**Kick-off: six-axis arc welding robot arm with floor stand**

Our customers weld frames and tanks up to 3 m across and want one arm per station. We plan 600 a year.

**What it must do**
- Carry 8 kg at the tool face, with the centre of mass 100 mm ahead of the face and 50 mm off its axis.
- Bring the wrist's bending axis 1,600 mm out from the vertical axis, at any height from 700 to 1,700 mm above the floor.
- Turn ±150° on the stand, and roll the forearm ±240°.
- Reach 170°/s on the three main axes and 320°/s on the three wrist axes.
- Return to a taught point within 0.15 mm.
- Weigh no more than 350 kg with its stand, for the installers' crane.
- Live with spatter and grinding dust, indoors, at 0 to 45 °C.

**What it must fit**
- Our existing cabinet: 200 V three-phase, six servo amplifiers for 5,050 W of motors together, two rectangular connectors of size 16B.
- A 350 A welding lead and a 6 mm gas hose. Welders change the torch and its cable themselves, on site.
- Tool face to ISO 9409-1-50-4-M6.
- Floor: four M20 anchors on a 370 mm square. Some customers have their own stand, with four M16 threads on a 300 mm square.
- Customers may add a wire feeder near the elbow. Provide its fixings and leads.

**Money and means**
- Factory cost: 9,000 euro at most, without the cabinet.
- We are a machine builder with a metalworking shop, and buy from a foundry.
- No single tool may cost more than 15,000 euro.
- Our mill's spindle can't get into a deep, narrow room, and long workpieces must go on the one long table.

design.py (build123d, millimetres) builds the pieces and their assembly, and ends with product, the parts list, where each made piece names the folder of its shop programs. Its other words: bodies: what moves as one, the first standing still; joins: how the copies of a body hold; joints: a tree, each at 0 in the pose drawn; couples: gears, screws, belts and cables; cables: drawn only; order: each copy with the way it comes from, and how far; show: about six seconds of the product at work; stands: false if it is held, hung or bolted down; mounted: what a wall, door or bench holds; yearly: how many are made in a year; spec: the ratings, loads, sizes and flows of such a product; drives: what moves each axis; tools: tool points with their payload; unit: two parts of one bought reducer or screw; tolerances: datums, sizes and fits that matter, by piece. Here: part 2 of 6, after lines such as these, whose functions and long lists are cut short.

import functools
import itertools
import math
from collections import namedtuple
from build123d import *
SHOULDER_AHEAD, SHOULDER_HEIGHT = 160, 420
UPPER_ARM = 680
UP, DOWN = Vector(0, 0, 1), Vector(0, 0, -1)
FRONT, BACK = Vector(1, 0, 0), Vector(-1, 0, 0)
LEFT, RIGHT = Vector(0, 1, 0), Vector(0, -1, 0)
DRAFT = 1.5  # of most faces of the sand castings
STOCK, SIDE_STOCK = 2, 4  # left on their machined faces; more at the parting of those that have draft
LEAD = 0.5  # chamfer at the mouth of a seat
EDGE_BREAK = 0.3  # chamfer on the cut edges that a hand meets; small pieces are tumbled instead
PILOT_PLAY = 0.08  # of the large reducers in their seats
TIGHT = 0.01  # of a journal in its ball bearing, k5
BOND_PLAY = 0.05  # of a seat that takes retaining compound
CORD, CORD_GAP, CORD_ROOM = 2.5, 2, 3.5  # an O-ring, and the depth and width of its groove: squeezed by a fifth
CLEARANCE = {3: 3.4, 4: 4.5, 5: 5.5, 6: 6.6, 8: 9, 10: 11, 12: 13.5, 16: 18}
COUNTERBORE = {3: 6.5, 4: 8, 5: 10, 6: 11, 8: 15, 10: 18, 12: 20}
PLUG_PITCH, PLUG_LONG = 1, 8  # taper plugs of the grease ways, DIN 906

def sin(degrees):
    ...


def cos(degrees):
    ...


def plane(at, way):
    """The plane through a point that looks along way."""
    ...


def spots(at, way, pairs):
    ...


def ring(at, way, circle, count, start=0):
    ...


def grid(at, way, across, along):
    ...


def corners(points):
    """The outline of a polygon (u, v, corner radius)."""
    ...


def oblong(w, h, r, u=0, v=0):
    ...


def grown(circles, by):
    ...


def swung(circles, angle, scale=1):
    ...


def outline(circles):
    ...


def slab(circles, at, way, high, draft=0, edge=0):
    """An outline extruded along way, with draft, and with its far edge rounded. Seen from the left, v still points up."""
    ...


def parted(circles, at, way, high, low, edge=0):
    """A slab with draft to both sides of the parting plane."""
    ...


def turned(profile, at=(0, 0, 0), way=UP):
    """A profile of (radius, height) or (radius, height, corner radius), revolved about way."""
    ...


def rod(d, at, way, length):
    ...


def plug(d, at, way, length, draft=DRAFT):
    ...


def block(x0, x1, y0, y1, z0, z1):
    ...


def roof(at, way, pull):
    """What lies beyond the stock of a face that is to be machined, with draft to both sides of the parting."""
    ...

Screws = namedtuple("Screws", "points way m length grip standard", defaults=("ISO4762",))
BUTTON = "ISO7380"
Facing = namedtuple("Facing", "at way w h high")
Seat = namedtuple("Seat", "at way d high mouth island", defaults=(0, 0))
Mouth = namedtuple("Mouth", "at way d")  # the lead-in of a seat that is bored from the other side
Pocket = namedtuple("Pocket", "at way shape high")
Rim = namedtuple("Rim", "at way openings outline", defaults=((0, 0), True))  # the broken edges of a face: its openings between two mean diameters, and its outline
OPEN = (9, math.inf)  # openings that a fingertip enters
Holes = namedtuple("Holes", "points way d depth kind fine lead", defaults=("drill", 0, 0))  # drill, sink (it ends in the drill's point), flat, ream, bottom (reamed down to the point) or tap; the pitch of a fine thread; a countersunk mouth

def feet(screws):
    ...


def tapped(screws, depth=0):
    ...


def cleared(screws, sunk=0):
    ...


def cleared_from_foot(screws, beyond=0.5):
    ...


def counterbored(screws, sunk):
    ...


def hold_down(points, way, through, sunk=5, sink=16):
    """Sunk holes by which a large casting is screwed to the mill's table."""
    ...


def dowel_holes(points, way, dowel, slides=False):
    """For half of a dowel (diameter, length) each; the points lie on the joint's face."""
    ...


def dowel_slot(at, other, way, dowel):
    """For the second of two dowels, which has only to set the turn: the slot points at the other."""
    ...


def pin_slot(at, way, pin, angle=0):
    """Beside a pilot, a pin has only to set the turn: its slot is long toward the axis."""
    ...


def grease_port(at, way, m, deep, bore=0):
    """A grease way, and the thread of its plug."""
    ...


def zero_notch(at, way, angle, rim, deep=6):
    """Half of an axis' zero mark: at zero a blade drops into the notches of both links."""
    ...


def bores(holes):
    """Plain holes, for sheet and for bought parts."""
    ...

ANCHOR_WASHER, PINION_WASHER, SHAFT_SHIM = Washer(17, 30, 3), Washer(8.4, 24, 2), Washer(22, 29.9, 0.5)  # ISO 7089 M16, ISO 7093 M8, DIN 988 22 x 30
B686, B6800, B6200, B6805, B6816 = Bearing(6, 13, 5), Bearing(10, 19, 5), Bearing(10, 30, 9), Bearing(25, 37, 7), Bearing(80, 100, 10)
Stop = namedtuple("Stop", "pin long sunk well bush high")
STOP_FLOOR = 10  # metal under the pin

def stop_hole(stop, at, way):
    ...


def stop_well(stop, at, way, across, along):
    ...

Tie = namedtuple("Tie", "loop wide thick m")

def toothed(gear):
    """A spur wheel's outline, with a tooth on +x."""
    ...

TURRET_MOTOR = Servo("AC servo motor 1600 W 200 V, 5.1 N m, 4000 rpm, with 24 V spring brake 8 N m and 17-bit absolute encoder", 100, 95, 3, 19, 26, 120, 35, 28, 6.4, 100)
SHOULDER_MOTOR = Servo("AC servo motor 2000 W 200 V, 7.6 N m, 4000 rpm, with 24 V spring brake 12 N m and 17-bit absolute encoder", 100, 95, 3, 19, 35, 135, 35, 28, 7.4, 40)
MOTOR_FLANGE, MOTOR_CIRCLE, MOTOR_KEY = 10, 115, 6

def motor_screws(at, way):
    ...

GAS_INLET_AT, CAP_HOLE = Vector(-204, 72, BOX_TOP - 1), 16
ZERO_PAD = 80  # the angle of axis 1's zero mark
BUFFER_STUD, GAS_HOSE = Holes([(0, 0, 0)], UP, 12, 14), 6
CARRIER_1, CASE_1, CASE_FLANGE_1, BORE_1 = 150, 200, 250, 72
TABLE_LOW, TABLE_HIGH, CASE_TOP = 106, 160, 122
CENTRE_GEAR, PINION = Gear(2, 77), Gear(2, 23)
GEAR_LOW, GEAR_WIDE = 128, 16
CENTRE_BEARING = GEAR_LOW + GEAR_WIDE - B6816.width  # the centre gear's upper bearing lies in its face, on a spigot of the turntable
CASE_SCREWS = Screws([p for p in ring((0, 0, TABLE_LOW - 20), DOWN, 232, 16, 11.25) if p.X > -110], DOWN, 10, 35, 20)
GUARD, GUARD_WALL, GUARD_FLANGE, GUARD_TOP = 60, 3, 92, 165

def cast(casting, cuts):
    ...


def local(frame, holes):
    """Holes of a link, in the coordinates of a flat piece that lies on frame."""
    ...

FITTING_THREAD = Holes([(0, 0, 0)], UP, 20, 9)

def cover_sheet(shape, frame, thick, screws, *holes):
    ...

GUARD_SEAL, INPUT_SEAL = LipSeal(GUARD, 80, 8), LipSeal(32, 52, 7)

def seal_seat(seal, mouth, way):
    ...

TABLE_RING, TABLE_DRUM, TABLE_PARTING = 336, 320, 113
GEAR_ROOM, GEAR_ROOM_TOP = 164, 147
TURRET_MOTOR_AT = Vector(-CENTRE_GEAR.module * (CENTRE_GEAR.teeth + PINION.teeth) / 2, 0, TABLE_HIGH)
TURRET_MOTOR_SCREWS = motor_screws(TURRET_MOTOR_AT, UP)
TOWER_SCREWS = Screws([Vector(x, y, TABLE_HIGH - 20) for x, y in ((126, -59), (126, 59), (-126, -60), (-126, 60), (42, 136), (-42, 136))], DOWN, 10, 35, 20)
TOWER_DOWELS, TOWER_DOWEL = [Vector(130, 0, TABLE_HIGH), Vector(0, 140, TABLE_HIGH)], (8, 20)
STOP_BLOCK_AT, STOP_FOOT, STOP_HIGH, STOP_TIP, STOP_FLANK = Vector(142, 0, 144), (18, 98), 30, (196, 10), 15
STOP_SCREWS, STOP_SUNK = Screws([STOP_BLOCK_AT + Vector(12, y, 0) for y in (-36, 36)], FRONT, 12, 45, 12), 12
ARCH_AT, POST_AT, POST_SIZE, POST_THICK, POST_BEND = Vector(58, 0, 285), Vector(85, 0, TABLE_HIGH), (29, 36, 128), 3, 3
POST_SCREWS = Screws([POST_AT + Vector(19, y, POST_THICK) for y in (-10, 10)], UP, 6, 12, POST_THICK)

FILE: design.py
TURRET_TIE_AT, TURRET_TIE = Vector(POST_AT.X, 0, 281), Tie([(-POST_SIZE[1] / 2, 0.1, 0.1), (POST_SIZE[1] / 2, 0.1, 0.1), (0, 2 * ARCH_AT.X - POST_AT.X, 26.5)], 7.6, 1.6, 0)
PILOT_SEAT, PILOT_RING = TURRET_MOTOR.pilot_high + CORD_GAP, 89  # with an O-ring under the motor's pilot
TABLE_PORT = grease_port((0, TABLE_DRUM / 2 + 1, 137), LEFT, 10, 86)  # new grease goes in over the reducer
TABLE_HOLD = hold_down([ring((0, 0, TABLE_HIGH), UP, 276, 1, a)[0] for a in (47, 133, 270)], UP, TABLE_HIGH - TABLE_LOW)
TABLE_CUTS = [
    Facing((0, 0, TABLE_LOW), DOWN, 350, 360, STOCK + 0.5), Rim((0, 0, TABLE_LOW), DOWN),
    Seat((0, 0, TABLE_LOW + CORD_GAP), DOWN, CASE_1 + 2 * CORD_ROOM, CORD_GAP + 0.5),
    Seat((0, 0, CASE_TOP + 1), DOWN, CASE_1 + PILOT_PLAY, CASE_TOP - TABLE_LOW + 2, CASE_TOP - TABLE_LOW + 1 - CORD_GAP),
    Seat((0, 0, CENTRE_BEARING + 0.5), DOWN, B6816.outside, 4), Seat((0, 0, CENTRE_BEARING + B6816.width), DOWN, B6816.bore + 40, B6816.width, 0, B6816.bore + TIGHT),
    zero_notch((0, 0, TABLE_LOW), DOWN, ZERO_PAD, 170),
    counterbored(TOWER_SCREWS, TABLE_HIGH - TABLE_LOW - TOWER_SCREWS.grip), cleared(TOWER_SCREWS), tapped(CASE_SCREWS),
    Facing((0, 0, TABLE_HIGH), UP, 330, 330, STOCK + 0.5), Rim((0, 0, TABLE_HIGH), UP),
    Seat(TURRET_MOTOR_AT + DOWN * PILOT_SEAT, UP, TURRET_MOTOR.pilot, PILOT_SEAT + 1, PILOT_SEAT),
    Seat(TURRET_MOTOR_AT + DOWN * 40, UP, 56, 37),
    seal_seat(GUARD_SEAL, (0, 0, TABLE_HIGH), UP),
    Seat((0, 0, CENTRE_BEARING), UP, GUARD + 8, 19),
    tapped(TURRET_MOTOR_SCREWS, 14), dowel_holes(TOWER_DOWELS, UP, TOWER_DOWEL), tapped(POST_SCREWS),
    Pocket(STOP_BLOCK_AT, FRONT, oblong(STOP_FOOT[1] + 0.1, 50, 6, 0, 4), 26), tapped(STOP_SCREWS, STOP_SCREWS.length - STOP_SCREWS.grip + 3),
]


@functools.cache
def turntable_casting():
    parting, low = (0, 0, TABLE_PARTING), TABLE_PARTING - TABLE_LOW + STOCK
    with BuildPart() as outer:
        add(turned([(0, TABLE_LOW - STOCK), (TABLE_RING / 2 - 0.3, TABLE_LOW - STOCK), (TABLE_RING / 2, TABLE_PARTING), (TABLE_RING / 2 - 0.3, 120, 2), (TABLE_DRUM / 2 + 1, 122, 3),
                    (TABLE_DRUM / 2, TABLE_HIGH + STOCK), (0, TABLE_HIGH + STOCK)]))
        for side in (-1, 1):  # pads for the zero marks
            add(parted(swung(oblong(18, 52, 4, 163, 0), side * ZERO_PAD), parting, UP, 10, low))
    room = turned([(0, TABLE_LOW - STOCK), (CASE_1 / 2 - 2, TABLE_LOW - STOCK), (CASE_1 / 2 - 3, CASE_TOP - 1), (GEAR_ROOM / 2 + 1, CASE_TOP - 1), (GEAR_ROOM / 2, GEAR_ROOM_TOP, 2),
                   (B6816.bore / 2 + 4.5, GEAR_ROOM_TOP), (B6816.bore / 2 + 3, CENTRE_BEARING - 1.5), (GUARD / 2 + 1, CENTRE_BEARING - 1.5), (GUARD / 2, TABLE_HIGH + STOCK), (0, TABLE_HIGH + STOCK)])
    return outer.part, [room]


def make_turntable():
    return cast(turntable_casting(), TABLE_HOLD + TABLE_CUTS + TABLE_PORT)


STOP_NECK = STOP_BLOCK_AT.X + STOP_FOOT[0]
STOP_SIDE = [(STOP_BLOCK_AT.X, STOP_FOOT[1] / 2, 1), (STOP_NECK, STOP_FOOT[1] / 2, 1), (STOP_NECK, STOP_TIP[1] + (STOP_TIP[0] - STOP_NECK) * sin(STOP_FLANK) / cos(STOP_FLANK), 6), (*STOP_TIP, 3)]
STOP_SHAPE = corners([(x, -y, r) for x, y, r in STOP_SIDE] + STOP_SIDE[::-1])
STOP_BLOCK_CUTS = [counterbored(STOP_SCREWS, STOP_SUNK), cleared(STOP_SCREWS)]


def make_stop_block():
    return cast((slab(STOP_SHAPE, (0, 0, STOP_BLOCK_AT.Z - STOP_HIGH / 2), UP, STOP_HIGH), []), STOP_BLOCK_CUTS)


def make_harness_post():
    foot, wide, high = POST_SIZE
    with BuildPart() as post:
        with BuildSketch(Plane.XZ) as section:
            Polygon((0, 0), (foot, 0), (foot, POST_THICK), (POST_THICK, POST_THICK), (POST_THICK, high), (0, high), align=None)
            fillet(section.vertices().sort_by_distance((0, 0))[0], POST_BEND + POST_THICK)
            fillet(section.vertices().sort_by_distance((POST_THICK, POST_THICK))[0], POST_BEND)
        extrude(amount=wide / 2, both=True)
        add(bores(local(Plane(POST_AT), cleared(POST_SCREWS))), mode=Mode.SUBTRACT)
    return post.part


# The pinion is keyed, and drawn against the shoulder of the motor's shaft by a bolt and washer in its face.
PINION_WIDE, PINION_HUB, PINION_LOW = 18, 34, GEAR_LOW - 1
PINION_LONG, PINION_SUNK = TABLE_HIGH - TURRET_MOTOR.pilot_high - PINION_LOW, TABLE_HIGH - TURRET_MOTOR.shaft_long - 0.5 - PINION_LOW
PINION_BOLTS = Screws([Vector(0, 0, PINION_SUNK - PINION_WASHER.thick)], DOWN, 8, 20, PINION_WASHER.thick + 0.5)
KEYWAY_TO = TURRET_MOTOR.shaft / 2 + 2.8


def make_pinion():
    with BuildPart() as pinion:
        extrude(toothed(PINION), amount=PINION_WIDE)
        add(rod(PINION_HUB, (0, 0, 0), UP, PINION_LONG))
        Hole(TURRET_MOTOR.shaft / 2 + 0.01)
        add([rod(PINION_WASHER.outside + 2, (0, 0, 0), UP, PINION_SUNK), block(0, KEYWAY_TO, -MOTOR_KEY / 2 - 0.01, MOTOR_KEY / 2 + 0.01, 0, PINION_LONG)], mode=Mode.SUBTRACT)
    return pinion.part


# Two-stage cycloidal reducers of axes 2 and 3: z = 0 on the case's seat, the carrier's face looks up. Sizes
Cycloidal = namedtuple("Cycloidal", "name flange body circle m length output large large_radius small small_radius angles port kg")
SHOULDER_REDUCER = Cycloidal("cycloidal reducer size 100N, 121 to 1, 1000 N m, main bearings 4000 N m", 189, 160, 175, 8, 35, 132, 12, 44, 10, 58, (13, 33), 68, 11)
ELBOW_REDUCER = Cycloidal("cycloidal reducer size 42N, 117 to 1, 412 N m, main bearings 1660 N m", 159, 133, 147, 6, 30, 118, 10, 36, 8, 51, (14, 31), 58, 6.5)
REDUCER_SEAT, REDUCER_FLANGE, REDUCER_PILOT, REDUCER_OUTPUT, MOTOR_SEAT = -70, 18, 26, 34, -22  # the first and last are y on the link
WEB_FACE = REDUCER_SEAT + REDUCER_PILOT + CORD_GAP  # an O-ring lies between it and the case; the carrier's face takes liquid sealant
POCKET_FLOOR, WASHER_PLATE = -120, 3  # the heads of the carrier's screws bear on hardened plates
CLUSTER_GRIP = REDUCER_SEAT - REDUCER_OUTPUT - POCKET_FLOOR + WASHER_PLATE
CARRIER_DOWEL = (8, 16)
INPUT_LOW, INPUT_BOTTOM, INPUT_TOP = REDUCER_SEAT - MOTOR_SEAT + 6, REDUCER_SEAT - MOTOR_SEAT + SHOULDER_MOTOR.shaft_long, 15
INPUT_BOLTS = Screws([Vector(0, 0, INPUT_TOP)], UP, 8, 45, INPUT_TOP - INPUT_BOTTOM)  # it draws the input gear onto the motor's shaft


def case_screws(reducer, at, way):
    return Screws(ring(Vector(at) + way * REDUCER_FLANGE, way, reducer.circle, 16, 11.25), way, reducer.m, reducer.length, REDUCER_FLANGE)


def cluster_screws(reducer, at, way, start=0):
    """The large and the small screws in the carrier's three posts; at lies on the washer plates."""
    small = [p for a in reducer.angles for side in (-1, 1) for p in ring(at, way, 2 * reducer.small_radius, 3, start + side * a)]
    return Screws(ring(at, way, 2 * reducer.large_radius, 3, start), way, reducer.large, 40, CLUSTER_GRIP), Screws(small, way, reducer.small, 35, CLUSTER_GRIP)


def carrier_dowel(reducer, at, way, start=0):
    return ring(at, way, 2 * reducer.large_radius, 1, start + 180)


def carrier_holes(reducer):
    return [tapped(s) for s in cluster_screws(reducer, (0, 0, REDUCER_OUTPUT + CLUSTER_GRIP), UP)]


def make_reducer_case(reducer):
    r, inside = reducer.body / 2 - 0.01, reducer.output / 2 + 0.3  # its pilot is h7
    with BuildPart() as case:
        add(turned([(inside, -REDUCER_PILOT), (r - LEAD, -REDUCER_PILOT), (r, LEAD - REDUCER_PILOT), (r, 0), (reducer.flange / 2, 0), (reducer.flange / 2, REDUCER_FLANGE), (r, REDUCER_FLANGE), (r, 27), (inside, 27),
                    (inside, 16.3), (inside + 3, 16.3), (inside + 3, -16.3), (inside, -16.3)]))
        add(bores(cleared(case_screws(reducer, (0, 0, 0), UP))), mode=Mode.SUBTRACT)
    return case.part


def make_reducer_carrier(reducer):
    r = reducer.output / 2
    with BuildPart() as carrier:
        add(turned([(16.1, -25), (r, -25), (r, -16), (r + 3, -16), (r + 3, 16), (r, 16), (r, REDUCER_OUTPUT - LEAD), (r - LEAD, REDUCER_OUTPUT), (0, REDUCER_OUTPUT), (0, 25), (16.1, 25)]))
        for holes in carrier_holes(reducer):
            add(bores(holes), mode=Mode.SUBTRACT)
        add(pin_slot(*carrier_dowel(reducer, (0, 0, REDUCER_OUTPUT), UP), DOWN, CARRIER_DOWEL), mode=Mode.SUBTRACT)
        add(bores(Holes(ring((0, 0, REDUCER_OUTPUT), UP, reducer.port, 1, 60), UP, 8, REDUCER_OUTPUT + REDUCER_PILOT)), mode=Mode.SUBTRACT)  # grease way
    return carrier.part


@functools.cache
def make_reducer_input():
    """It comes loose with the reducer, and goes in on the motor's shaft; its teeth pass through the seal."""
    r = INPUT_SEAL.shaft / 2
    with BuildPart() as gear:
        add(turned([(0, INPUT_LOW), (r, INPUT_LOW), (r, -6), (r - 2, 0), (r - 2, INPUT_TOP - LEAD), (r - 2 - LEAD, INPUT_TOP), (0, INPUT_TOP)]))
        add([rod(SHOULDER_MOTOR.shaft + 0.02, (0, 0, INPUT_LOW), UP, INPUT_BOTTOM - INPUT_LOW), *bores(cleared(INPUT_BOLTS))], mode=Mode.SUBTRACT)
        add(block(0, KEYWAY_TO, -MOTOR_KEY / 2 - 0.01, MOTOR_KEY / 2 + 0.01, INPUT_LOW, INPUT_BOTTOM), mode=Mode.SUBTRACT)
    return gear.part


# The motor's seat is bored through the web from the reducer's side, in the set-up that finishes the reducer's seat, so that the two axes lie within 0.02.
# A ring that is bonded in afterwards carries the input seal
SEAL_CARRIER, SEAL_CARRIER_LONG, SEAL_CARRIER_BORE = 98, 14, 46
CARRIER_RIM, SEAL_RIM, SEAL_FLOOR = (SEAL_CARRIER - BOND_PLAY) / 2, INPUT_SEAL.outside / 2, -INPUT_SEAL.wide - LEAD
SEAL_CARRIER_PROFILE = [(CARRIER_RIM - LEAD, -SEAL_CARRIER_LONG), (CARRIER_RIM, LEAD - SEAL_CARRIER_LONG), (CARRIER_RIM, 0), (SEAL_RIM + LEAD, 0), (SEAL_RIM, -LEAD), (SEAL_RIM, SEAL_FLOOR),
                        (SEAL_CARRIER_BORE / 2, SEAL_FLOOR), (SEAL_CARRIER_BORE / 2, -SEAL_CARRIER_LONG)]


@functools.cache
def make_seal_carrier():
    with BuildPart() as carrier:
        add(turned(SEAL_CARRIER_PROFILE))
    return carrier.part


def drive_cuts(reducer, x, z):
    """Seats of a reducer on the right and of its motor on the left."""
    step, through = WEB_FACE + SEAL_CARRIER_LONG, MOTOR_SEAT + STOCK + 0.5
    return [
        Seat((x, WEB_FACE, z), RIGHT, reducer.body, WEB_FACE - REDUCER_SEAT + 1, WEB_FACE - REDUCER_SEAT),
        Seat((x, step, z), RIGHT, SEAL_CARRIER, SEAL_CARRIER_LONG + 1, SEAL_CARRIER_LONG),
        Seat((x, through, z), RIGHT, SHOULDER_MOTOR.pilot, through - step + 1, through - step),
        tapped(case_screws(reducer, (x, REDUCER_SEAT, z), RIGHT)),
        Seat((x, MOTOR_SEAT, z), LEFT, 140, STOCK + 0.5), Mouth((x, MOTOR_SEAT, z), LEFT, SHOULDER_MOTOR.pilot),
        tapped(motor_screws((x, MOTOR_SEAT, z), LEFT)),
    ]


WEB_SUNK = 6  # depth of the thread's start, in the cone of a sink


def web_holes(reducer, x, z, count, sink):
    """They hold the casting on the mill. Then they are tapped, and plugged for good."""
    points, web = ring((x, MOTOR_SEAT, z), LEFT, reducer.body - 7 - sink, count), MOTOR_SEAT - WEB_FACE
    return hold_down(points, LEFT, web, WEB_SUNK - 0.3 * (sink - 8), sink), Holes([p + RIGHT * WEB_SUNK for p in points], LEFT, 8, web - 2 * WEB_SUNK, "tap", PLUG_PITCH)


def web_drain(reducer, x, z, rim, angle):
    """Old grease leaves behind the reducer, through the web to the outside: the hole in the web's face, and the port."""
    out, inner, middle = Vector(cos(angle), 0, sin(angle)), reducer.body / 2 - 8, (WEB_FACE + MOTOR_SEAT) / 2
    return Holes([Vector(x, WEB_FACE, z) + out * inner], RIGHT, 6, middle - WEB_FACE), grease_port(Vector(x, middle, z) + out * rim, out, 10, rim - inner + 4)


def case_ring(reducer):
    return reducer.body - 2 * CORD


def drive_room(reducer, x, z):
    seat, pilot, bore = MOTOR_SEAT - REDUCER_SEAT, reducer.body / 2 - STOCK, SHOULDER_MOTOR.pilot / 2 - STOCK
    return turned([(0, -STOCK), (pilot, -STOCK), (pilot - 1, REDUCER_PILOT), (bore, REDUCER_PILOT), (bore - 1, seat + 4), (0, seat + 4)], (x, REDUCER_SEAT, z), LEFT)


SHOULDER = (SHOULDER_AHEAD, SHOULDER_HEIGHT)
BARREL, BARREL_ROOM, TOWER_HALF = 216, 172, 70
HOOD_ANGLE, HOOD_LONG, HOOD_AT = 37, 330, Vector(-256, 0, 246)  # the sloping seat, from its lower edge
HOOD_WAY, HOOD_UP = Vector(-sin(HOOD_ANGLE), 0, cos(HOOD_ANGLE)), Vector(cos(HOOD_ANGLE), 0, sin(HOOD_ANGLE))
HOOD = Plane(HOOD_AT, x_dir=HOOD_UP, z_dir=HOOD_WAY)
HOOD_FLANGE = 5
HOOD_SCREWS = Screws([HOOD.from_local_coords((s, y, HOOD_FLANGE)) for s in (14, 112, 270) for y in (-64.5, 64.5)], HOOD_WAY, 4, 12, HOOD_FLANGE, BUTTON)
SEAT_START, SEAT_END = (HOOD_AT + HOOD_WAY * SIDE_STOCK + HOOD_UP * s for s in (-2, HOOD_LONG + 75))
TOWER_PROFILE = corners([(-163, TABLE_HIGH - SIDE_STOCK, 4), (138, TABLE_HIGH - SIDE_STOCK, 4), (138, 240, 60), (235, 380, 10), (140, 490, 10), (SEAT_END.X, SEAT_END.Z, 10), (SEAT_START.X, SEAT_START.Z, 4),
                         (-252, 226, 6), (-166, 196, 14)])
TOWER_ROOM = corners([(-153, 180, 4), (126, 180, 10), (126, 245, 60), (190, 350, 10), (100, 450, 10), (55, 456, 10), (-232, 240, 3), (-153, 208, 14)])
TOWER_FLARE = [(TABLE_HIGH - SIDE_STOCK - 1, 0, 158, 158), (205, 2, 156, 152), (255, 40, 140, 116), (305, 100, 112, 68), (360, 150, 88, 50)]  # height, middle, half length, half width
FLARE_WALL, FLARE_ROOF = 13, 5  # its core is narrower and lower by these
CAP_FLANGE, CAP_SEAT, CAP_CIRCLE = 7, 5.5, 198  # the screws' seats are spot-faced into the flange
SHOULDER_CAP_SCREWS = Screws(ring((SHOULDER_AHEAD, TOWER_HALF + CAP_SEAT, SHOULDER_HEIGHT), LEFT, CAP_CIRCLE, 4, 45), LEFT, 6, 16, CAP_SEAT)
LIFT_AT, LIFT_SIZE = Vector(-48, TOWER_HALF + 15, 445), (36, 30, 140)
LIFT_SCREWS = Screws([Vector(LIFT_AT.X, TOWER_HALF + LIFT_SIZE[1], z) for z in (325, 360)], LEFT, 10, 45, LIFT_SIZE[1])
JUNCTION_WALL = 7
EYE_AT, EYE_TURN = Vector(62, -42, 490), -49  # slung from both eyes, the folded arm hangs level
JUNCTION_SCREWS = Screws([Vector(x, -TOWER_HALF - JUNCTION_WALL, z) for x, z in ((-138, 186), (-138, 209), (-10, 186), (-10, 216), (48, 186), (50, 240))], RIGHT, 8, 16, JUNCTION_WALL)
JUNCTION_DOWELS, JUNCTION_DOWEL = [Vector(x, -TOWER_HALF, 195) for x in (-122, 20)], (8, 16)  # they take the blow on the shoulder's buffers
HARNESS_HOLE, HARNESS_AT = 54, (90, 213)
NAMEPLATE_AT, NAMEPLATE_SIZE = Vector(-54, 2 - TOWER_HALF, 311), (98, 60)  # sunk, since the arm sweeps over it
NAMEPLATE_SCREWS = Screws(grid(NAMEPLATE_AT + RIGHT, RIGHT, 88, 50), RIGHT, 3, 6, 1, BUTTON)
TOWER_RECESS = corners([(-196, 258, 4), (-112, 258, 4), (-112, 321, 4)])
TOWER_BEAD = corners([(-160, 244, 2), (-30, 244, 2), (-26, 253, 2), (78, 284, 2), (77, 289, 2), (-30, 257, 2), (-34, 249, 2), (-160, 249, 2)])  # over the junction box; sunk, since the tower lies on this side on the mill
TOWER_HOLD, TOWER_WEB_PLUGS = web_holes(SHOULDER_REDUCER, *SHOULDER, 6, 16)
TOWER_WELL, TOWER_DRAIN = web_drain(SHOULDER_REDUCER, *SHOULDER, BARREL / 2 + 1, -30)
TOWER_OPENING, HOOD_OPENING = oblong(268, 104, 10, -19), oblong(290, 104, 10, 165)
TOWER_CUTS = [
    Facing((0, 0, TABLE_HIGH), DOWN, 340, 340, SIDE_STOCK + 1),
    tapped(TOWER_SCREWS), dowel_holes(TOWER_DOWELS[:1], DOWN, TOWER_DOWEL, True), dowel_slot(*TOWER_DOWELS[::-1], DOWN, TOWER_DOWEL),
    *[Seat(Vector(SHOULDER_AHEAD, 0, SHOULDER_HEIGHT) + way * TOWER_HALF, way, BARREL + 4, STOCK + 0.5) for way in (RIGHT, LEFT)],
    TOWER_WELL, zero_notch((SHOULDER_AHEAD, -TOWER_HALF, SHOULDER_HEIGHT), RIGHT, 0, BARREL / 2),
    Pocket((0, EYE_AT.Y + 17, 0), RIGHT, oblong(58, 18, 8.5, EYE_AT.X - 5, EYE_AT.Z + 9), TOWER_HALF + EYE_AT.Y + 20),  # seat of the second eye
    tapped(JUNCTION_SCREWS, 11), Holes(JUNCTION_DOWELS, RIGHT, JUNCTION_DOWEL[0], 11, "ream"), Pocket(NAMEPLATE_AT, RIGHT, grown(oblong(*NAMEPLATE_SIZE, 3), 2.5), 2.5), tapped(NAMEPLATE_SCREWS, 8),
    Rim((0, -TOWER_HALF, 0), RIGHT, (NAMEPLATE_SIZE[0], NAMEPLATE_SIZE[0] + 10), False),
    *drive_cuts(SHOULDER_REDUCER, *SHOULDER),
    tapped(SHOULDER_CAP_SCREWS), tapped(LIFT_SCREWS, 18),
    Facing(HOOD_AT + HOOD_UP * (HOOD_LONG / 2 - 4), HOOD_WAY, 150, HOOD_LONG + 12, SIDE_STOCK + 0.5), Rim(HOOD_AT, HOOD_WAY),
    tapped(HOOD_SCREWS),
]
TOWER_JIG_HOLES = [TOWER_WEB_PLUGS, *TOWER_DRAIN, Holes([EYE_AT], UP, 12, 24, "tap")]


def flare(wall):
    """The tower's foot spreads to the turntable's rim, in front and on the left."""
    with BuildPart() as cone:
        for height, middle, long, wide in TOWER_FLARE:
            with BuildSketch(Plane.XY.offset(height)):
                with Locations((middle, 0)):
                    Ellipse(long - wall + 0.1, wide - wall, rotation=0)
        loft()
        split(bisect_by=Plane.XZ.offset(TOWER_HALF - 3 - wall), keep=Keep.BOTTOM)
    return cone.part


@functools.cache
def tower_casting():
    x, z = SHOULDER
    side = TOWER_HALF + STOCK
    with BuildPart() as outer:
        add(parted(TOWER_PROFILE, (0, 0, 0), LEFT, TOWER_HALF, TOWER_HALF))
        add([slab(shape, (0, -TOWER_HALF, 0), LEFT, 2, 10) for shape in (TOWER_RECESS, TOWER_BEAD)], mode=Mode.SUBTRACT)
        add([plug(BARREL + 2, (x, 0, z), way, side, 1) for way in (LEFT, RIGHT)])
        add(slab(oblong(38, 32, 4, EYE_AT.X + 2, EYE_AT.Z + STOCK + 1 - 16), (0, 0, 0), RIGHT, 62, DRAFT))  # pad for the second eye
        add(flare(0))
        add(roof((0, 0, TABLE_HIGH - 0.5), DOWN, LEFT), mode=Mode.SUBTRACT)
    with BuildPart() as room:
        add(slab(TOWER_ROOM, (0, 10 - TOWER_HALF, 0), LEFT, 2 * TOWER_HALF - 20))
        add(Pos(DOWN * FLARE_ROOF) * flare(FLARE_WALL) & block(-140, 140, 0, 160, 180, 290))  # the flare is hollow from end to end
        add(rod(BARREL - 4, (x, -TOWER_HALF, z), LEFT, TOWER_HALF + MOTOR_SEAT + STOCK), mode=Mode.SUBTRACT)  # solid round the reducer
        add(rod(BARREL - 4, (x, 52, z), LEFT, 20), mode=Mode.SUBTRACT)  # rim for the cap
        add(block(-66, -30, 52, 70, 310, 380), mode=Mode.SUBTRACT)  # boss for the lifting bar
        add(rod(BARREL_ROOM, (x, MOTOR_SEAT + STOCK, z), LEFT, side - MOTOR_SEAT - STOCK))
        add(slab(TOWER_OPENING, (0, 0, TABLE_HIGH - SIDE_STOCK - 2), UP, 32))  # opening for motor 1 and the harness
        add(HOOD * slab(HOOD_OPENING, (0, 0, -24), UP, 24 + SIDE_STOCK + 2))
        add(rod(HARNESS_HOLE, (HARNESS_AT[0], -50, HARNESS_AT[1]), RIGHT, side - 50))
    return outer.part, [room.part, drive_room(SHOULDER_REDUCER, x, z)]


def make_tower():
    return cast(tower_casting(), TOWER_HOLD + TOWER_CUTS + TOWER_JIG_HOLES)


HOOD_HALF, HOOD_WALL, HOOD_BLEND = 59.5, 4.5, 4  # the blend into the flange is scalloped round the screws
HOOD_SIDE = [(-250, 215, 2), (70, 455, 2), (-250, 424, 44)]  # on the turret: the rear is upright, the top rises forward
HOOD_CUTS = [Facing((HOOD_LONG / 2, 0, 0), DOWN, HOOD_LONG + 10, 150, STOCK + 0.5), local(HOOD, cleared_from_foot(HOOD_SCREWS))]


def hood_dome(inset, edge):
    profile = [(*(lambda p: (p.X, p.Z))(HOOD.to_local_coords(Vector(x, 0, z))), r) for x, z, r in HOOD_SIDE]
    with BuildPart() as dome:
        add(slab(grown(corners([(u, v, r + 4) for u, v, r in profile]), -inset), (0, -80, 0), LEFT, 160))
        add(slab(oblong(600, 2 * (HOOD_HALF - inset), 5, 150), (0, 0, -STOCK), UP, 200, 1), mode=Mode.INTERSECT)
        add(block(7 + inset, HOOD_LONG - 6 - inset, -80, 80, -10, 200), mode=Mode.INTERSECT)
        fillet([e for e in dome.edges() if abs(e.center().Y) > 40 and e.center().Z > 20], edge)
    return dome.part


@functools.cache
def hood_casting():
    with BuildPart() as outer:
        add(slab(oblong(HOOD_LONG - 5, 2 * (HOOD_HALF + HOOD_BLEND), 9, HOOD_LONG / 2), (0, 0, HOOD_FLANGE), UP, HOOD_BLEND + 1, 45))
        add([plug(11, HOOD.to_local_coords(p), UP, 2 * HOOD_BLEND, -20) for p in HOOD_SCREWS.points], mode=Mode.SUBTRACT)
        add(hood_dome(0, 20))
        add(slab(oblong(HOOD_LONG, 2 * TOWER_HALF - 0.4, 8, HOOD_LONG / 2), (0, 0, -STOCK), UP, HOOD_FLANGE + STOCK, DRAFT))
    return outer.part, [hood_dome(HOOD_WALL, 20 - HOOD_WALL)]


def make_hood():
    return cast(hood_casting(), HOOD_CUTS)


CAP_LONG = 116
CAP_SCREWS = SHOULDER_CAP_SCREWS._replace(points=ring((0, 0, CAP_SEAT), UP, CAP_CIRCLE, 4, 45), way=UP)
SHOULDER_CAP_CUTS = [Facing((0, 0, 0), DOWN, 230, 230, STOCK + 0.5), cleared_from_foot(CAP_SCREWS, 3), counterbored(CAP_SCREWS, CAP_FLANGE - CAP_SEAT)]


@functools.cache
def shoulder_cap_casting():
    flange, r = CAP_FLANGE, 92
    outer = turned([(0, -STOCK), (BARREL / 2, -STOCK), (BARREL / 2 - 0.3, flange, 2), (r, flange, 1), (r - 14, CAP_LONG, 30), (0, CAP_LONG)])
    return outer, [turned([(0, -STOCK), (r - 3.2, -STOCK), (r - 17.7, CAP_LONG - 4, 26), (0, CAP_LONG - 4)])]


def make_shoulder_cap():
    return cast(shoulder_cap_casting(), SHOULDER_CAP_CUTS)


EYE_THREAD = Holes([(0, 0, 0)], UP, 12, 20.5)
LIFT_CUTS = [Holes([p - LIFT_AT for p in LIFT_SCREWS.points], LEFT, CLEARANCE[10], LIFT_SIZE[1] + 0.5), Holes([(0, 0, 0)], UP, 12, 24, "tap")]


def make_lifting_bar():
    w, t, long = LIFT_SIZE
    return cast((block(-w / 2, w / 2, -t / 2, t / 2, -long, 0), []), LIFT_CUTS)


@functools.cache
def make_eye_bolt():  # DIN 580 M12
    with BuildPart() as bolt:
        add(turned([(0, -EYE_THREAD.depth), (5, -EYE_THREAD.depth), (6, 1 - EYE_THREAD.depth), (6, 0), (15, 0), (15, 4.5), (3.4, 10), (0, 10)]))
        with Locations(Location((0, 0, 26), (90, 0, 0))):
            Torus(21, 6)
    return bolt.part


def make_nameplate():
    return cover_sheet(oblong(*NAMEPLATE_SIZE, 3), plane(NAMEPLATE_AT, RIGHT), NAMEPLATE_SCREWS.grip, NAMEPLATE_SCREWS)


# Junction box on the turret's right side: welding terminal at the rear, harness duct in front.
JUNCTION_FACE, JUNCTION_REAR, JUNCTION_LOW, JUNCTION_SEAM, LID_THICK = -163, -188, 161, -28, 2
GASKET, GASKET_GAP = 1.5, 1.2  # under each lid, free and squeezed
LID_Y = JUNCTION_FACE - GASKET_GAP - LID_THICK
JUNCTION_PROFILE = corners([(JUNCTION_REAR - SIDE_STOCK, JUNCTION_LOW, 4), (139, JUNCTION_LOW, 12), (139, 259, 6), (86, 284, 6), (-28, 250, 4), (-30, 238, 3), (JUNCTION_REAR - SIDE_STOCK, 238, 4)])
JUNCTION_ROOM = corners([(-183, 173, 8), (120, 173, 8), (120, 252, 8), (84, 267, 8), (-14, 238, 6), (-22, 222, 6), (-183, 222, 8)])
JUNCTION_RIB = (-36, -22, 10)  # it lies under the seam of the lids: from, to, depth
TERMINAL_LID = oblong(158, 73, 3, -109, 199)

DUCT_SIDE = [(137, 162.5, 10), (137, 255, 5), (83, 280, 5), (JUNCTION_SEAM, 248, 3)]
DUCT_LID = corners([(JUNCTION_SEAM, 162.5, 3), *DUCT_SIDE])
SIDE_GASKET = corners([(JUNCTION_REAR, 162.5, 3), *DUCT_SIDE, (JUNCTION_SEAM - 2, 235.5, 3), (JUNCTION_REAR, 235.5, 3)])
GASKET_WINDOWS = [oblong(146, 48, 8, -109.5, 197.5), corners([(-21.5, 173.5, 4), (120, 173.5, 8), (120, 252, 8), (84, 267, 8), (-14, 238, 6), (-21.5, 222, 6)])]
LID = plane((0, JUNCTION_FACE - GASKET_GAP, 0), RIGHT)
TERMINAL_LID_SCREWS = Screws([Vector(x, LID_Y, z) for x in (-165, -112, -38) for z in (168, 229)], RIGHT, 4, 12, LID_THICK + GASKET_GAP, BUTTON)
DUCT_LID_SCREWS = Screws([Vector(x, LID_Y, z) for x, z in ((-22, 242), (63, 267.5), (129, 241), (122, 168), (-18, 168))], RIGHT, 4, 12, LID_THICK + GASKET_GAP, BUTTON)
REAR_LID_AT, REAR_LID_SIZE, REAR_WINDOW = Vector(JUNCTION_REAR, -117, 199), (90, 72), oblong(56, 32, 6)
REAR_LID = plane(REAR_LID_AT + BACK * GASKET_GAP, BACK)
REAR_LID_SCREWS = Screws(grid(REAR_LID.origin + BACK * LID_THICK, BACK, 76, 60), BACK, 4, 10, LID_THICK + GASKET_GAP, BUTTON)
TERMINAL_AT, TERMINAL_HOLE = Vector(-138, LID_Y, 193), 20.5
LID_PLUG_AT = Vector(-172, LID_Y, 197)
CLIP_SCREWS = Screws([Vector(x, LID_Y - 2, 217) for x in (-78, -62)], RIGHT, 4, 8, 2, BUTTON)
CLIP_NUTS, CLINCH_HOLE = [p + LEFT * LID_THICK for p in feet(CLIP_SCREWS)], 5.4
CLIP_AT = Vector(-52, LID_Y - 20, 193)
SHOULDER_BUFFERS = [(Vector(-56, -97, 240.5), UP), (Vector(136, -97, 207), FRONT)]  # the arm meets them 1 to 2 degrees past its range, and 12 or more before the box
CONDUIT, CONDUIT_HOLE, CONDUIT_AT, CONDUIT_WAY = 36, 42, Vector(112, -136, 268), Vector(sin(25), 0, cos(25))
POWER_CABLE, SIGNAL_CABLE = 18, 9
TURRET_LANES, ELBOW_LANES = [{POWER_CABLE: (0, -5.3), SIGNAL_CABLE: (4.5 * side, 8.2), GAS_HOSE: (-4.6 * side, 7.2)} for side in (1, -1)]  # where each lies in the conduit's two glands
GLAND_SIDE, GLAND_FLANGE, GLAND_PITCH, GLAND_HIGH, GLAND_COLLAR = 52, 4, 41, 22, 6
# The turret's gland leans outward, so that the conduit leaves it straight and passes the shoulder's hub at every lean of the arm.
GLAND_LEAN, GLAND_NECK, ANGLED_GLAND_SIZE, ANGLED_GLAND_PITCH = 30, 11, (54, 60), (38, 50)
GLAND_WAY = Vector(-sin(GLAND_LEAN), 0, cos(GLAND_LEAN))
GLAND_SOCKET = Plane(BACK * 3 + GLAND_WAY * GLAND_NECK, x_dir=RIGHT, z_dir=GLAND_WAY)


def gland_screws(at, way, pitch=(GLAND_PITCH, GLAND_PITCH)):
    return Screws(grid(at + way * GLAND_FLANGE, way, *pitch), way, 4, 10, GLAND_FLANGE, BUTTON)


TURRET_GLAND_SCREWS = gland_screws(CONDUIT_AT, CONDUIT_WAY, ANGLED_GLAND_PITCH)
JUNCTION_CUTS = [
    Facing((-24, -TOWER_HALF, 220), LEFT, 350, 135, STOCK + 0.5),
    Seat((HARNESS_AT[0], -TOWER_HALF - JUNCTION_WALL - 3, HARNESS_AT[1]), LEFT, HARNESS_HOLE, JUNCTION_WALL + 4, JUNCTION_WALL + 3),
    cleared_from_foot(JUNCTION_SCREWS), dowel_holes(JUNCTION_DOWELS[1:], LEFT, JUNCTION_DOWEL, True), dowel_slot(*JUNCTION_DOWELS, LEFT, JUNCTION_DOWEL),
    Facing((-24, JUNCTION_FACE, 220), RIGHT, 350, 135, STOCK + 0.5),
    tapped(TERMINAL_LID_SCREWS), tapped(DUCT_LID_SCREWS),
    Facing(REAR_LID_AT, BACK, 110, 95, SIDE_STOCK + 0.5),
    Pocket(REAR_LID_AT + FRONT * 18, BACK, REAR_WINDOW, 18.5), tapped(REAR_LID_SCREWS),
    *[cut for at, way in SHOULDER_BUFFERS for cut in (Seat(at, way, 44, 4), Holes([at], way, BUFFER_STUD.d, 17, "tap"))],
    Facing(CONDUIT_AT, CONDUIT_WAY, 140, 80, 5), Seat(CONDUIT_AT - CONDUIT_WAY * 17, CONDUIT_WAY, CONDUIT_HOLE, 18, 17), tapped(TURRET_GLAND_SCREWS, 7),
]


@functools.cache
def junction_casting():
    deep, back, (rib_from, rib_to, rib_deep) = -TOWER_HALF - JUNCTION_FACE, (0, STOCK - TOWER_HALF, 0), JUNCTION_RIB
    buffer = SHOULDER_BUFFERS[0][0]
    with BuildPart() as outer:
        add(slab(JUNCTION_PROFILE, back, RIGHT, deep + 2 * STOCK, 1))
        add(slab(oblong(56, 14, 2, buffer.X + 3, buffer.Z + STOCK + 0.5 - 7), back, RIGHT, 54, 1))  # pad for the rear buffer
    with BuildPart() as room:
        add(slab(JUNCTION_ROOM, (0, JUNCTION_FACE - STOCK, 0), LEFT, deep + STOCK - JUNCTION_WALL, DRAFT, 3))
        add(block(rib_from, rib_to, JUNCTION_FACE - STOCK, JUNCTION_FACE + rib_deep, JUNCTION_LOW, 250), mode=Mode.SUBTRACT)
    return outer.part, [room.part]


def make_junction_box():
    return cast(junction_casting(), JUNCTION_CUTS)


def gasket(shape, windows, frame, *screws):
    with BuildPart() as sheet:
        with BuildSketch():
            add(outline(shape))
            add([outline(window) for window in windows], mode=Mode.SUBTRACT)
            with Locations([tuple(frame.to_local_coords(p))[:2] for each in screws for p in each.points]):
                Circle(CLEARANCE[4] / 2, mode=Mode.SUBTRACT)
        extrude(amount=GASKET)
    return sheet.part


def make_side_gasket():
    return gasket(SIDE_GASKET, GASKET_WINDOWS, LID, TERMINAL_LID_SCREWS, DUCT_LID_SCREWS)


def make_rear_gasket():
    return gasket(oblong(*REAR_LID_SIZE, 3), [REAR_WINDOW], REAR_LID, REAR_LID_SCREWS)


def make_terminal_lid():
    return cover_sheet(TERMINAL_LID, LID, LID_THICK, TERMINAL_LID_SCREWS, Holes([TERMINAL_AT], RIGHT, TERMINAL_HOLE, LID_THICK), Holes([LID_PLUG_AT], RIGHT, CAP_HOLE, LID_THICK),
                       Holes(CLIP_NUTS, LEFT, CLINCH_HOLE, LID_THICK))


def make_clinch_nut():
    with BuildPart() as nut:
        add([rod(7.9, (0, 0, 0), UP, 2), rod(CLINCH_HOLE, (0, 0, 0), DOWN, 0.9)])
        Hole(CLIP_SCREWS.m / 2)
    return nut.part


def make_duct_lid():
    return cover_sheet(DUCT_LID, LID, LID_THICK, DUCT_LID_SCREWS)


def make_rear_lid():
    return cover_sheet(oblong(*REAR_LID_SIZE, 3), REAR_LID, LID_THICK, REAR_LID_SCREWS)


TERMINAL_THREAD = FITTING_THREAD._replace(depth=15)


def make_terminal_nut():  # ISO 4035 M20 x 1.5
    with BuildPart() as nut:
        with BuildSketch():
            RegularPolygon(15, 6, major_radius=False)
        extrude(amount=10)
        add(turned([(10, 0), (15, 0), (17.4, 1.9), (17.4, 8.1), (15, 10), (10, 10)]), mode=Mode.INTERSECT)
    return nut.part


def make_welding_terminal():
    """An insulated M10 stud for the welding lead."""
    with BuildPart() as terminal:
        add(turned([(0, -30), (5, -30), (5, -TERMINAL_THREAD.depth), (10, -TERMINAL_THREAD.depth), (10, 0), (15, 0), (15, 8), (5, 8), (5, 28), (0, 28)]))
    return terminal.part


def make_terminal_boot():
    with BuildPart() as boot:
        add(slab([(0, 0, 20), (34, 0, 17)], (0, 0, 0), UP, 46, 3, 8))
        add(turned([(0, 30), (16, 30), (13, 70), (13, 112), (0, 112)], (0, 0, 20), FRONT))
        add([rod(28.2, (0, 0, 0), UP, 8.1), rod(24, (0, 0, 0), UP, 32), rod(18, (0, 0, 20), FRONT, 112)], mode=Mode.SUBTRACT)
    return boot.part


def make_lead_clip():
    """Holds the boot's neck; its origin lies on the lead."""
    tab = CLIP_SCREWS.points[0] - CLIP_AT
    with BuildPart() as clip:
        add([rod(28, (-10, 0, 0), FRONT, 20), rod(30, (-10, 0, 0), FRONT, 8), rod(30, (2, 0, 0), FRONT, 8)])  # two bands
        add([block(-10, 10, -3, 3, -24, -12), rod(8, (0, -7, -19), LEFT, 14)])  # their lug and its screw
        add(block(-32, 10, tab.Y, tab.Y + CLIP_SCREWS.grip, -4, 30))
        add(block(-10, 10, 12, tab.Y + 1, -4, 4))
        add(rod(26, (-10, 0, 0), FRONT, 20), mode=Mode.SUBTRACT)
        add(bores(Holes([p - CLIP_AT for p in CLIP_SCREWS.points], RIGHT, CLEARANCE[4], CLIP_SCREWS.grip)), mode=Mode.SUBTRACT)
    return clip.part


@functools.cache
def make_conduit_gland():
    """Its ribs lock in the conduit's corrugations; a split insert grips the cables and the hose."""
    r, socket = CONDUIT_HOLE / 2 - 0.1, CONDUIT / 2
    with BuildPart() as gland:
        add(turned([(0, -GLAND_COLLAR), (r - LEAD, -GLAND_COLLAR), (r, LEAD - GLAND_COLLAR), (r, 0), (22, 0), (22, GLAND_HIGH, 1), (socket, GLAND_HIGH), (socket, GLAND_FLANGE), (0, GLAND_FLANGE)]))
        add(slab(oblong(GLAND_SIDE, GLAND_SIDE, 5), (0, 0, 0), UP, GLAND_FLANGE))
        add([rod(d, (*lane, -GLAND_COLLAR), UP, GLAND_COLLAR + GLAND_FLANGE) for d, lane in ELBOW_LANES.items()] + bores(cleared(gland_screws(Vector(), UP))), mode=Mode.SUBTRACT)
    return gland.part


def make_angled_gland():
    """The same, with its socket aslant on the flange."""
    socket, root = CONDUIT / 2, -3 * GLAND_NECK
    with BuildPart() as gland:
        add(GLAND_SOCKET * turned([(0, root), (21, root), (21, GLAND_HIGH, 1), (socket, GLAND_HIGH), (socket, GLAND_FLANGE), (0, GLAND_FLANGE)]))
        split(bisect_by=Plane.XY.offset(1))
        add([slab(oblong(*ANGLED_GLAND_SIZE, 5), (0, 0, 0), UP, GLAND_FLANGE), plug(CONDUIT_HOLE - 0.2, (0, 0, 0), DOWN, GLAND_COLLAR)])
        add([GLAND_SOCKET * rod(d, (*lane, root), UP, GLAND_HIGH - root) for d, lane in TURRET_LANES.items()] + bores(cleared(gland_screws(Vector(), UP, ANGLED_GLAND_PITCH))), mode=Mode.SUBTRACT)
    return gland.part


# ---------------------------------------------------------------- upper arm: x along it, z to its rear
ARM_INNER, ARM_KNEE, ARM_FACE, ARM_WALL = -73, -108, -135, 8
# At even steps from shoulder to elbow: front and rear edge, then the ridge's y and its front and rear edge.
ARM_ROWS = [(-96, 96, -126, -76, 76), (-83, 121, -146, -46, 86), (-56, 134, -164, -6, 86), (-40, 141, -171, 16, 89), (-31, 144, -171, 25, 94), (-27, 142, -171, 28, 96),
            (-27, 136, -171, 28, 93), (-32, 126, -170, 24, 82), (-44, 112, -160, -2, 74), (-62, 97, -144, -38, 68), (-80, 80, -126, -62, 62)]
SHOULDER_DISC = [(113, ARM_INNER + STOCK), (112, -102, 4), (104, -104, 3), (102, ARM_FACE, 16), (0, ARM_FACE)]  # radius, y
ELBOW_DISC = [(90, ARM_INNER + STOCK), (89, -101, 3), (86, -103, 2), (85, ARM_FACE, 13), (0, ARM_FACE)]
SHOULDER_MOUTH = [(0, 0, 80), (138, 38, 26)]
ELBOW_MOUTH = [(542, 42, 20), (UPPER_ARM, 0, 66)]
# The mouths' lips carry the side load into the hubs. The core falls away toward both ends to make them deep, and rises to each mouth by a throat with round corners
ARM_ROOM_START, ARM_ROOM_END, ARM_ROOM_TOP, LIP_UNDER, THROAT_HIGH = 60, UPPER_ARM - 84, -180, -118, 50
ARM_ROOM = corners([(ARM_ROOM_START, ARM_INNER, 2), (ARM_ROOM_START, LIP_UNDER, 6), (112, LIP_UNDER, 30), (218, ARM_ROOM_TOP, 2),
                    (455, ARM_ROOM_TOP, 2), (576, LIP_UNDER, 30), (ARM_ROOM_END, LIP_UNDER, 6), (ARM_ROOM_END, ARM_INNER, 2)])
ARM_HUB = 21  # a hub's diameter exceeds its reducer's flange by this
THROATS = [[(139, 38, 31), (106, 55, 14), (0, 0, -(SHOULDER_REDUCER.flange + ARM_HUB) / 2), (120, 6, 14)], [(542, 42, 26), (572, 11, 16), (582, 55, 12)]]
CLUSTER, POCKET_STEP = [(33, 0, 11), (42, -29, 9.5), (52, -12, 10), (52, 12, 10), (42, 29, 9.5)], 3
ARM_JOINTS = [(SHOULDER_REDUCER, 0, 180, 1.17), (ELBOW_REDUCER, UPPER_ARM, 0, 1)]  # where it lies, where its first pocket points, the pockets' size
SHOULDER_CLUSTER, ELBOW_CLUSTER = [cluster_screws(reducer, (x, POCKET_FLOOR - WASHER_PLATE, 0), RIGHT, start) for reducer, x, start, _ in ARM_JOINTS]
RECESS_FLOOR = REDUCER_SEAT - REDUCER_OUTPUT
CORE_HOLE, CORE_HOLES = 40, [(270, 58), (370, 57), (470, 48)]
GREASE_PLUGS = [ring((x, ARM_FACE, 0), RIGHT, reducer.port, 1, start + 60)[0] for reducer, x, start, _ in ARM_JOINTS]
ARM_CLIP_HOLES = Holes([Vector(x, -171.5, z) for x, z in ((190, 50), (208, 55), (462, 54), (480, 50))], RIGHT, 4, 11, "tap")
ARM_NOTCHES, NOTCH = [Vector(128, -110, -48), Vector(612, -104, 88)], 24  # tapped seats for the clips of a dress pack
ARM_DOWELS = [carrier_dowel(reducer, (x, RECESS_FLOOR, 0), RIGHT, start)[0] for reducer, x, start, _ in ARM_JOINTS]
ELBOW_STOP_AT, ELBOW_STOP, ELBOW_STOP_BOSS = Vector(445, ARM_INNER, 5), Stop(16, 80, 50, 16, 40, 28), 52  # the elbow housing meets it just past its range
HOLDER_FOOT, CONDUIT_Y = ARM_INNER - ARM_WALL, -110
CONDUIT_HOLDER_SCREWS = Screws([Vector(x, ARM_INNER - 3.5, 56) for x in (225, 410)], LEFT, 5, 12, ARM_WALL - 3.5, BUTTON)  # sunk in the inner face
ELBOW_HUB = 88  # radius of the zero marks of axis 3
ARM_HOLD = [Holes(GREASE_PLUGS, RIGHT, 6.6, 38), Holes([p + LEFT * (RECESS_FLOOR + 4 - ARM_FACE) for p in GREASE_PLUGS], LEFT, 16, 9, "sink")]
ARM_GREASE_THREADS = Holes(GREASE_PLUGS, RIGHT, 10, 12, "tap", PLUG_PITCH, EDGE_BREAK)
ARM_CUTS = [
    Facing((UPPER_ARM / 2 - 10, ARM_INNER, 15), LEFT, UPPER_ARM + 230, 270, STOCK + 0.5),
    *[seat for reducer, x, _, _ in ARM_JOINTS for seat in (Seat((x, RECESS_FLOOR + 4, 0), LEFT, reducer.flange + 5, 28), Seat((x, RECESS_FLOOR, 0), LEFT, reducer.output + PILOT_PLAY, 5, 4))],
    dowel_holes(ARM_DOWELS, LEFT, CARRIER_DOWEL), *[Seat(p, LEFT, COUNTERBORE[CONDUIT_HOLDER_SCREWS.m], 4) for p in CONDUIT_HOLDER_SCREWS.points],
    stop_well(ELBOW_STOP, ELBOW_STOP_AT, LEFT, 28, 28), Rim((0, ARM_INNER, 0), LEFT, OPEN), zero_notch((0, ARM_INNER, 0), LEFT, -90, BARREL / 2), zero_notch((UPPER_ARM, ARM_INNER, 0), LEFT, 90, ELBOW_HUB),
    *[Pocket((x, floor, 0), RIGHT, grown(swung(CLUSTER, start + 120 * k, size), step), floor - ARM_FACE + 1) for _, x, start, size in ARM_JOINTS for floor, step in ((POCKET_FLOOR, 0), (ARM_FACE + POCKET_STEP, 3.5)) for k in range(3)],
    *[Rim((0, y, 0), RIGHT, OPEN) for y in (ARM_FACE, ARM_FACE + POCKET_STEP)], *[Seat(p, RIGHT, NOTCH, 42) for p in ARM_NOTCHES],
]
ARM_JIG_HOLES = [*[cleared(s, -WASHER_PLATE) for s in SHOULDER_CLUSTER + ELBOW_CLUSTER], Holes(ARM_NOTCHES, RIGHT, 8, 12, "tap", lead=EDGE_BREAK), ARM_CLIP_HOLES, ARM_GREASE_THREADS, cleared(CONDUIT_HOLDER_SCREWS),
                 stop_hole(ELBOW_STOP, ELBOW_STOP_AT, LEFT)._replace(kind="bottom")]


def beam(wall):
    step = UPPER_ARM / (len(ARM_ROWS) - 1)
    inner = ARM_INNER - wall if wall else ARM_INNER + STOCK
    with BuildPart() as body:
        for k, (front, rear, ridge, ridge_front, ridge_rear) in enumerate(ARM_ROWS):
            sides = [(ridge + wall, ridge_front + wall / 2, 16 - wall), (ARM_KNEE + wall / 2, front + wall + 1, 18 - wall), (inner, front + wall, wall / 2),
                     (inner, rear - wall, wall / 2), (ARM_KNEE + wall / 2, rear - wall - 1, 18 - wall), (ridge + wall, ridge_rear - wall / 2, 16 - wall)]
            with BuildSketch(Plane.YZ.offset(k * step)):
                add(outline(corners(sides)))
        loft()
    return body.part


@functools.cache
def upper_arm_casting():
    with BuildPart() as outer:
        add(beam(0))
        for disc, x in ((SHOULDER_DISC, 0), (ELBOW_DISC, UPPER_ARM)):
            add(turned([(0, ARM_INNER + STOCK), *disc], (x, 0, 0), LEFT))
    with BuildPart() as room:
        add(beam(ARM_WALL))
        add(slab(ARM_ROOM, (0, 0, -150), UP, 350), mode=Mode.INTERSECT)
        for reducer, x, _, _ in ARM_JOINTS:
            add(rod(reducer.flange + ARM_HUB, (x, -200, 0), LEFT, 200), mode=Mode.SUBTRACT)
        add(slab(oblong(ELBOW_STOP_BOSS, 2 * ELBOW_STOP_BOSS, ELBOW_STOP_BOSS / 2 - 1, 0, -ELBOW_STOP_BOSS / 2), ELBOW_STOP_AT, RIGHT, ELBOW_STOP.sunk + STOP_FLOOR), mode=Mode.SUBTRACT)  # boss for the stop pin, run into the front wall
        add(rod(NOTCH + 2 * ARM_WALL - 2, ARM_NOTCHES[0] + LEFT * 35, RIGHT, 75), mode=Mode.SUBTRACT)  # boss behind the lower notch
        add([slab(throat, (0, ARM_KNEE, 0), RIGHT, THROAT_HIGH) for throat in THROATS])
        add([rod(CORE_HOLE, (x, ARM_INNER + STOCK, z), RIGHT, 16) for x, z in CORE_HOLES])
    mouths = [slab(shape, (0, ARM_FACE, 0), RIGHT, 45, -18) for shape in (SHOULDER_MOUTH, ELBOW_MOUTH)]
    recesses = [plug(reducer.flange + 1, (x, ARM_INNER + STOCK, 0), RIGHT, 27) for reducer, x, _, _ in ARM_JOINTS]
    return outer.part, [room.part, *mouths, *recesses]


def make_upper_arm():
    return cast(upper_arm_casting(), ARM_HOLD + ARM_CUTS + ARM_JIG_HOLES)


def washer_plate(reducer, size):
    """Spreads the load of a pocket's five screws."""
    with BuildPart() as plate:
        extrude(outline(grown(swung(CLUSTER, 0, size), -0.5)), amount=WASHER_PLATE)
        for screws in cluster_screws(reducer, (0, 0, WASHER_PLATE), UP):
            add(bores(cleared(screws)), mode=Mode.SUBTRACT)
    return plate.part


def make_shoulder_washer_plate():
    return washer_plate(SHOULDER_REDUCER, ARM_JOINTS[0][3])


def make_elbow_washer_plate():
    return washer_plate(ELBOW_REDUCER, ARM_JOINTS[1][3])


HOLDER_THREAD = Holes([(0, 0, 0)], DOWN, CONDUIT_HOLDER_SCREWS.m, 10, "tap")


@functools.cache
def make_conduit_holder():
    """Its rib locks in the conduit's corrugations."""
    middle = (-10, 0, HOLDER_FOOT - CONDUIT_Y)
    with BuildPart() as holder:
        add([block(-10, 10, -12, 12, 0, 14), rod(CONDUIT + 8, middle, FRONT, 20)])
        add([rod(CONDUIT, middle, FRONT, 20), *bores(HOLDER_THREAD)], mode=Mode.SUBTRACT)
    return holder.part


# ---------------------------------------------------------------- elbow housing: x along the forearm, z up, origin on axis 3
ELBOW_HALF, ELBOW_FRONT, ELBOW_REAR, ELBOW_RIM, ELBOW_SLOPE, ROOT = 65, 270, -79, 64, 18, 134
ELBOW_PROFILE = corners([(ELBOW_REAR - SIDE_STOCK, 4, 9), (215, 60, 9), (ELBOW_FRONT + SIDE_STOCK, 118, 9), (ELBOW_FRONT + SIDE_STOCK, 214, 9), (180, 214, 20), (ELBOW_REAR - SIDE_STOCK, 129, 9)])
ROOM_FRONT, ROLL_SEAT, ROLL_WALL = 224, 204, 11
ELBOW_ROOM = corners([(-66, 40, 5), (ROOM_FRONT, 70, 5), (ROOM_FRONT, 204, 5), (182, 204, 12), (-66, 124, 5)])
ELBOW_BLOCK = [(0, 0, 84), (205, 22, 35), (234, 99, 6), (20, 85, 20)]
ELBOW_COVER = [(0, 0, 88), (212, 22, 38), (230, 92, 20), (40, 72, 40)]
ELBOW_OPENING = [(0, 0, 73), (200, 22, 24), (214, 90, 10), (40, 70, 29)]
ELBOW_HUMP = corners([(24, 150, 18), (200, 150, 18), (200, 222, 18), (48, 224, 22)])
HUMP_HALF, HUMP_EDGE = 34, 15
HUMP_ROOM, HUMP_WALL = corners([(28, 132, 9), (191, 132, 9), (191, 213, 9), (55, 215, 13)]), 9  # the hump is cored out
FEEDER_WAY = Vector(-sin(ELBOW_SLOPE), 0, cos(ELBOW_SLOPE))
FEEDER_PADS, FEEDER_PITCH = [(-34, 151, 78, 40), (168, 217, 70, 26)], 98  # middle of the top, length, depth
FEEDER_HOLES = Holes([Vector(x, side * FEEDER_PITCH / 2, z) for x, z, _, _ in FEEDER_PADS for side in (-1, 1)], FEEDER_WAY, 8, 12, "tap", lead=EDGE_BREAK)
ELBOW_NOTCH, ELBOW_RECESS, RECESS_SEAT = oblong(32, 50, 5, 98, 121), oblong(40, 56, 19, 167, -22), (167, -9)
LAMP_AT, LAMP_SEAT = (175, 171), 62
ELBOW_CONDUIT_AT = Vector(208, -ELBOW_HALF, 46)  # far enough up and forward to stay clear of the upper arm; its gland's flange is sunk
ELBOW_GLAND_SCREWS = gland_screws(ELBOW_CONDUIT_AT, RIGHT)
HANGER_AT, HANGER_ROD = Vector(236, 0, 212), 8
REAR_PLATE_AT, REAR_PLATE_SIZE = Vector(ELBOW_REAR, 0, 84), (104, 84)
REAR_PLATE_SCREWS = Screws(grid(REAR_PLATE_AT + BACK * LID_THICK, BACK, 90, 70), BACK, 4, 10, LID_THICK, BUTTON)
FEEDER_CABLE, FEEDER_LEAD = 10, 4
GLAND, GLANDS = 16, spots(REAR_PLATE_AT + BACK * LID_THICK, BACK, [(-14, -12), (14, -12), (-22.5, 14), (0, 14), (22.5, 14)])
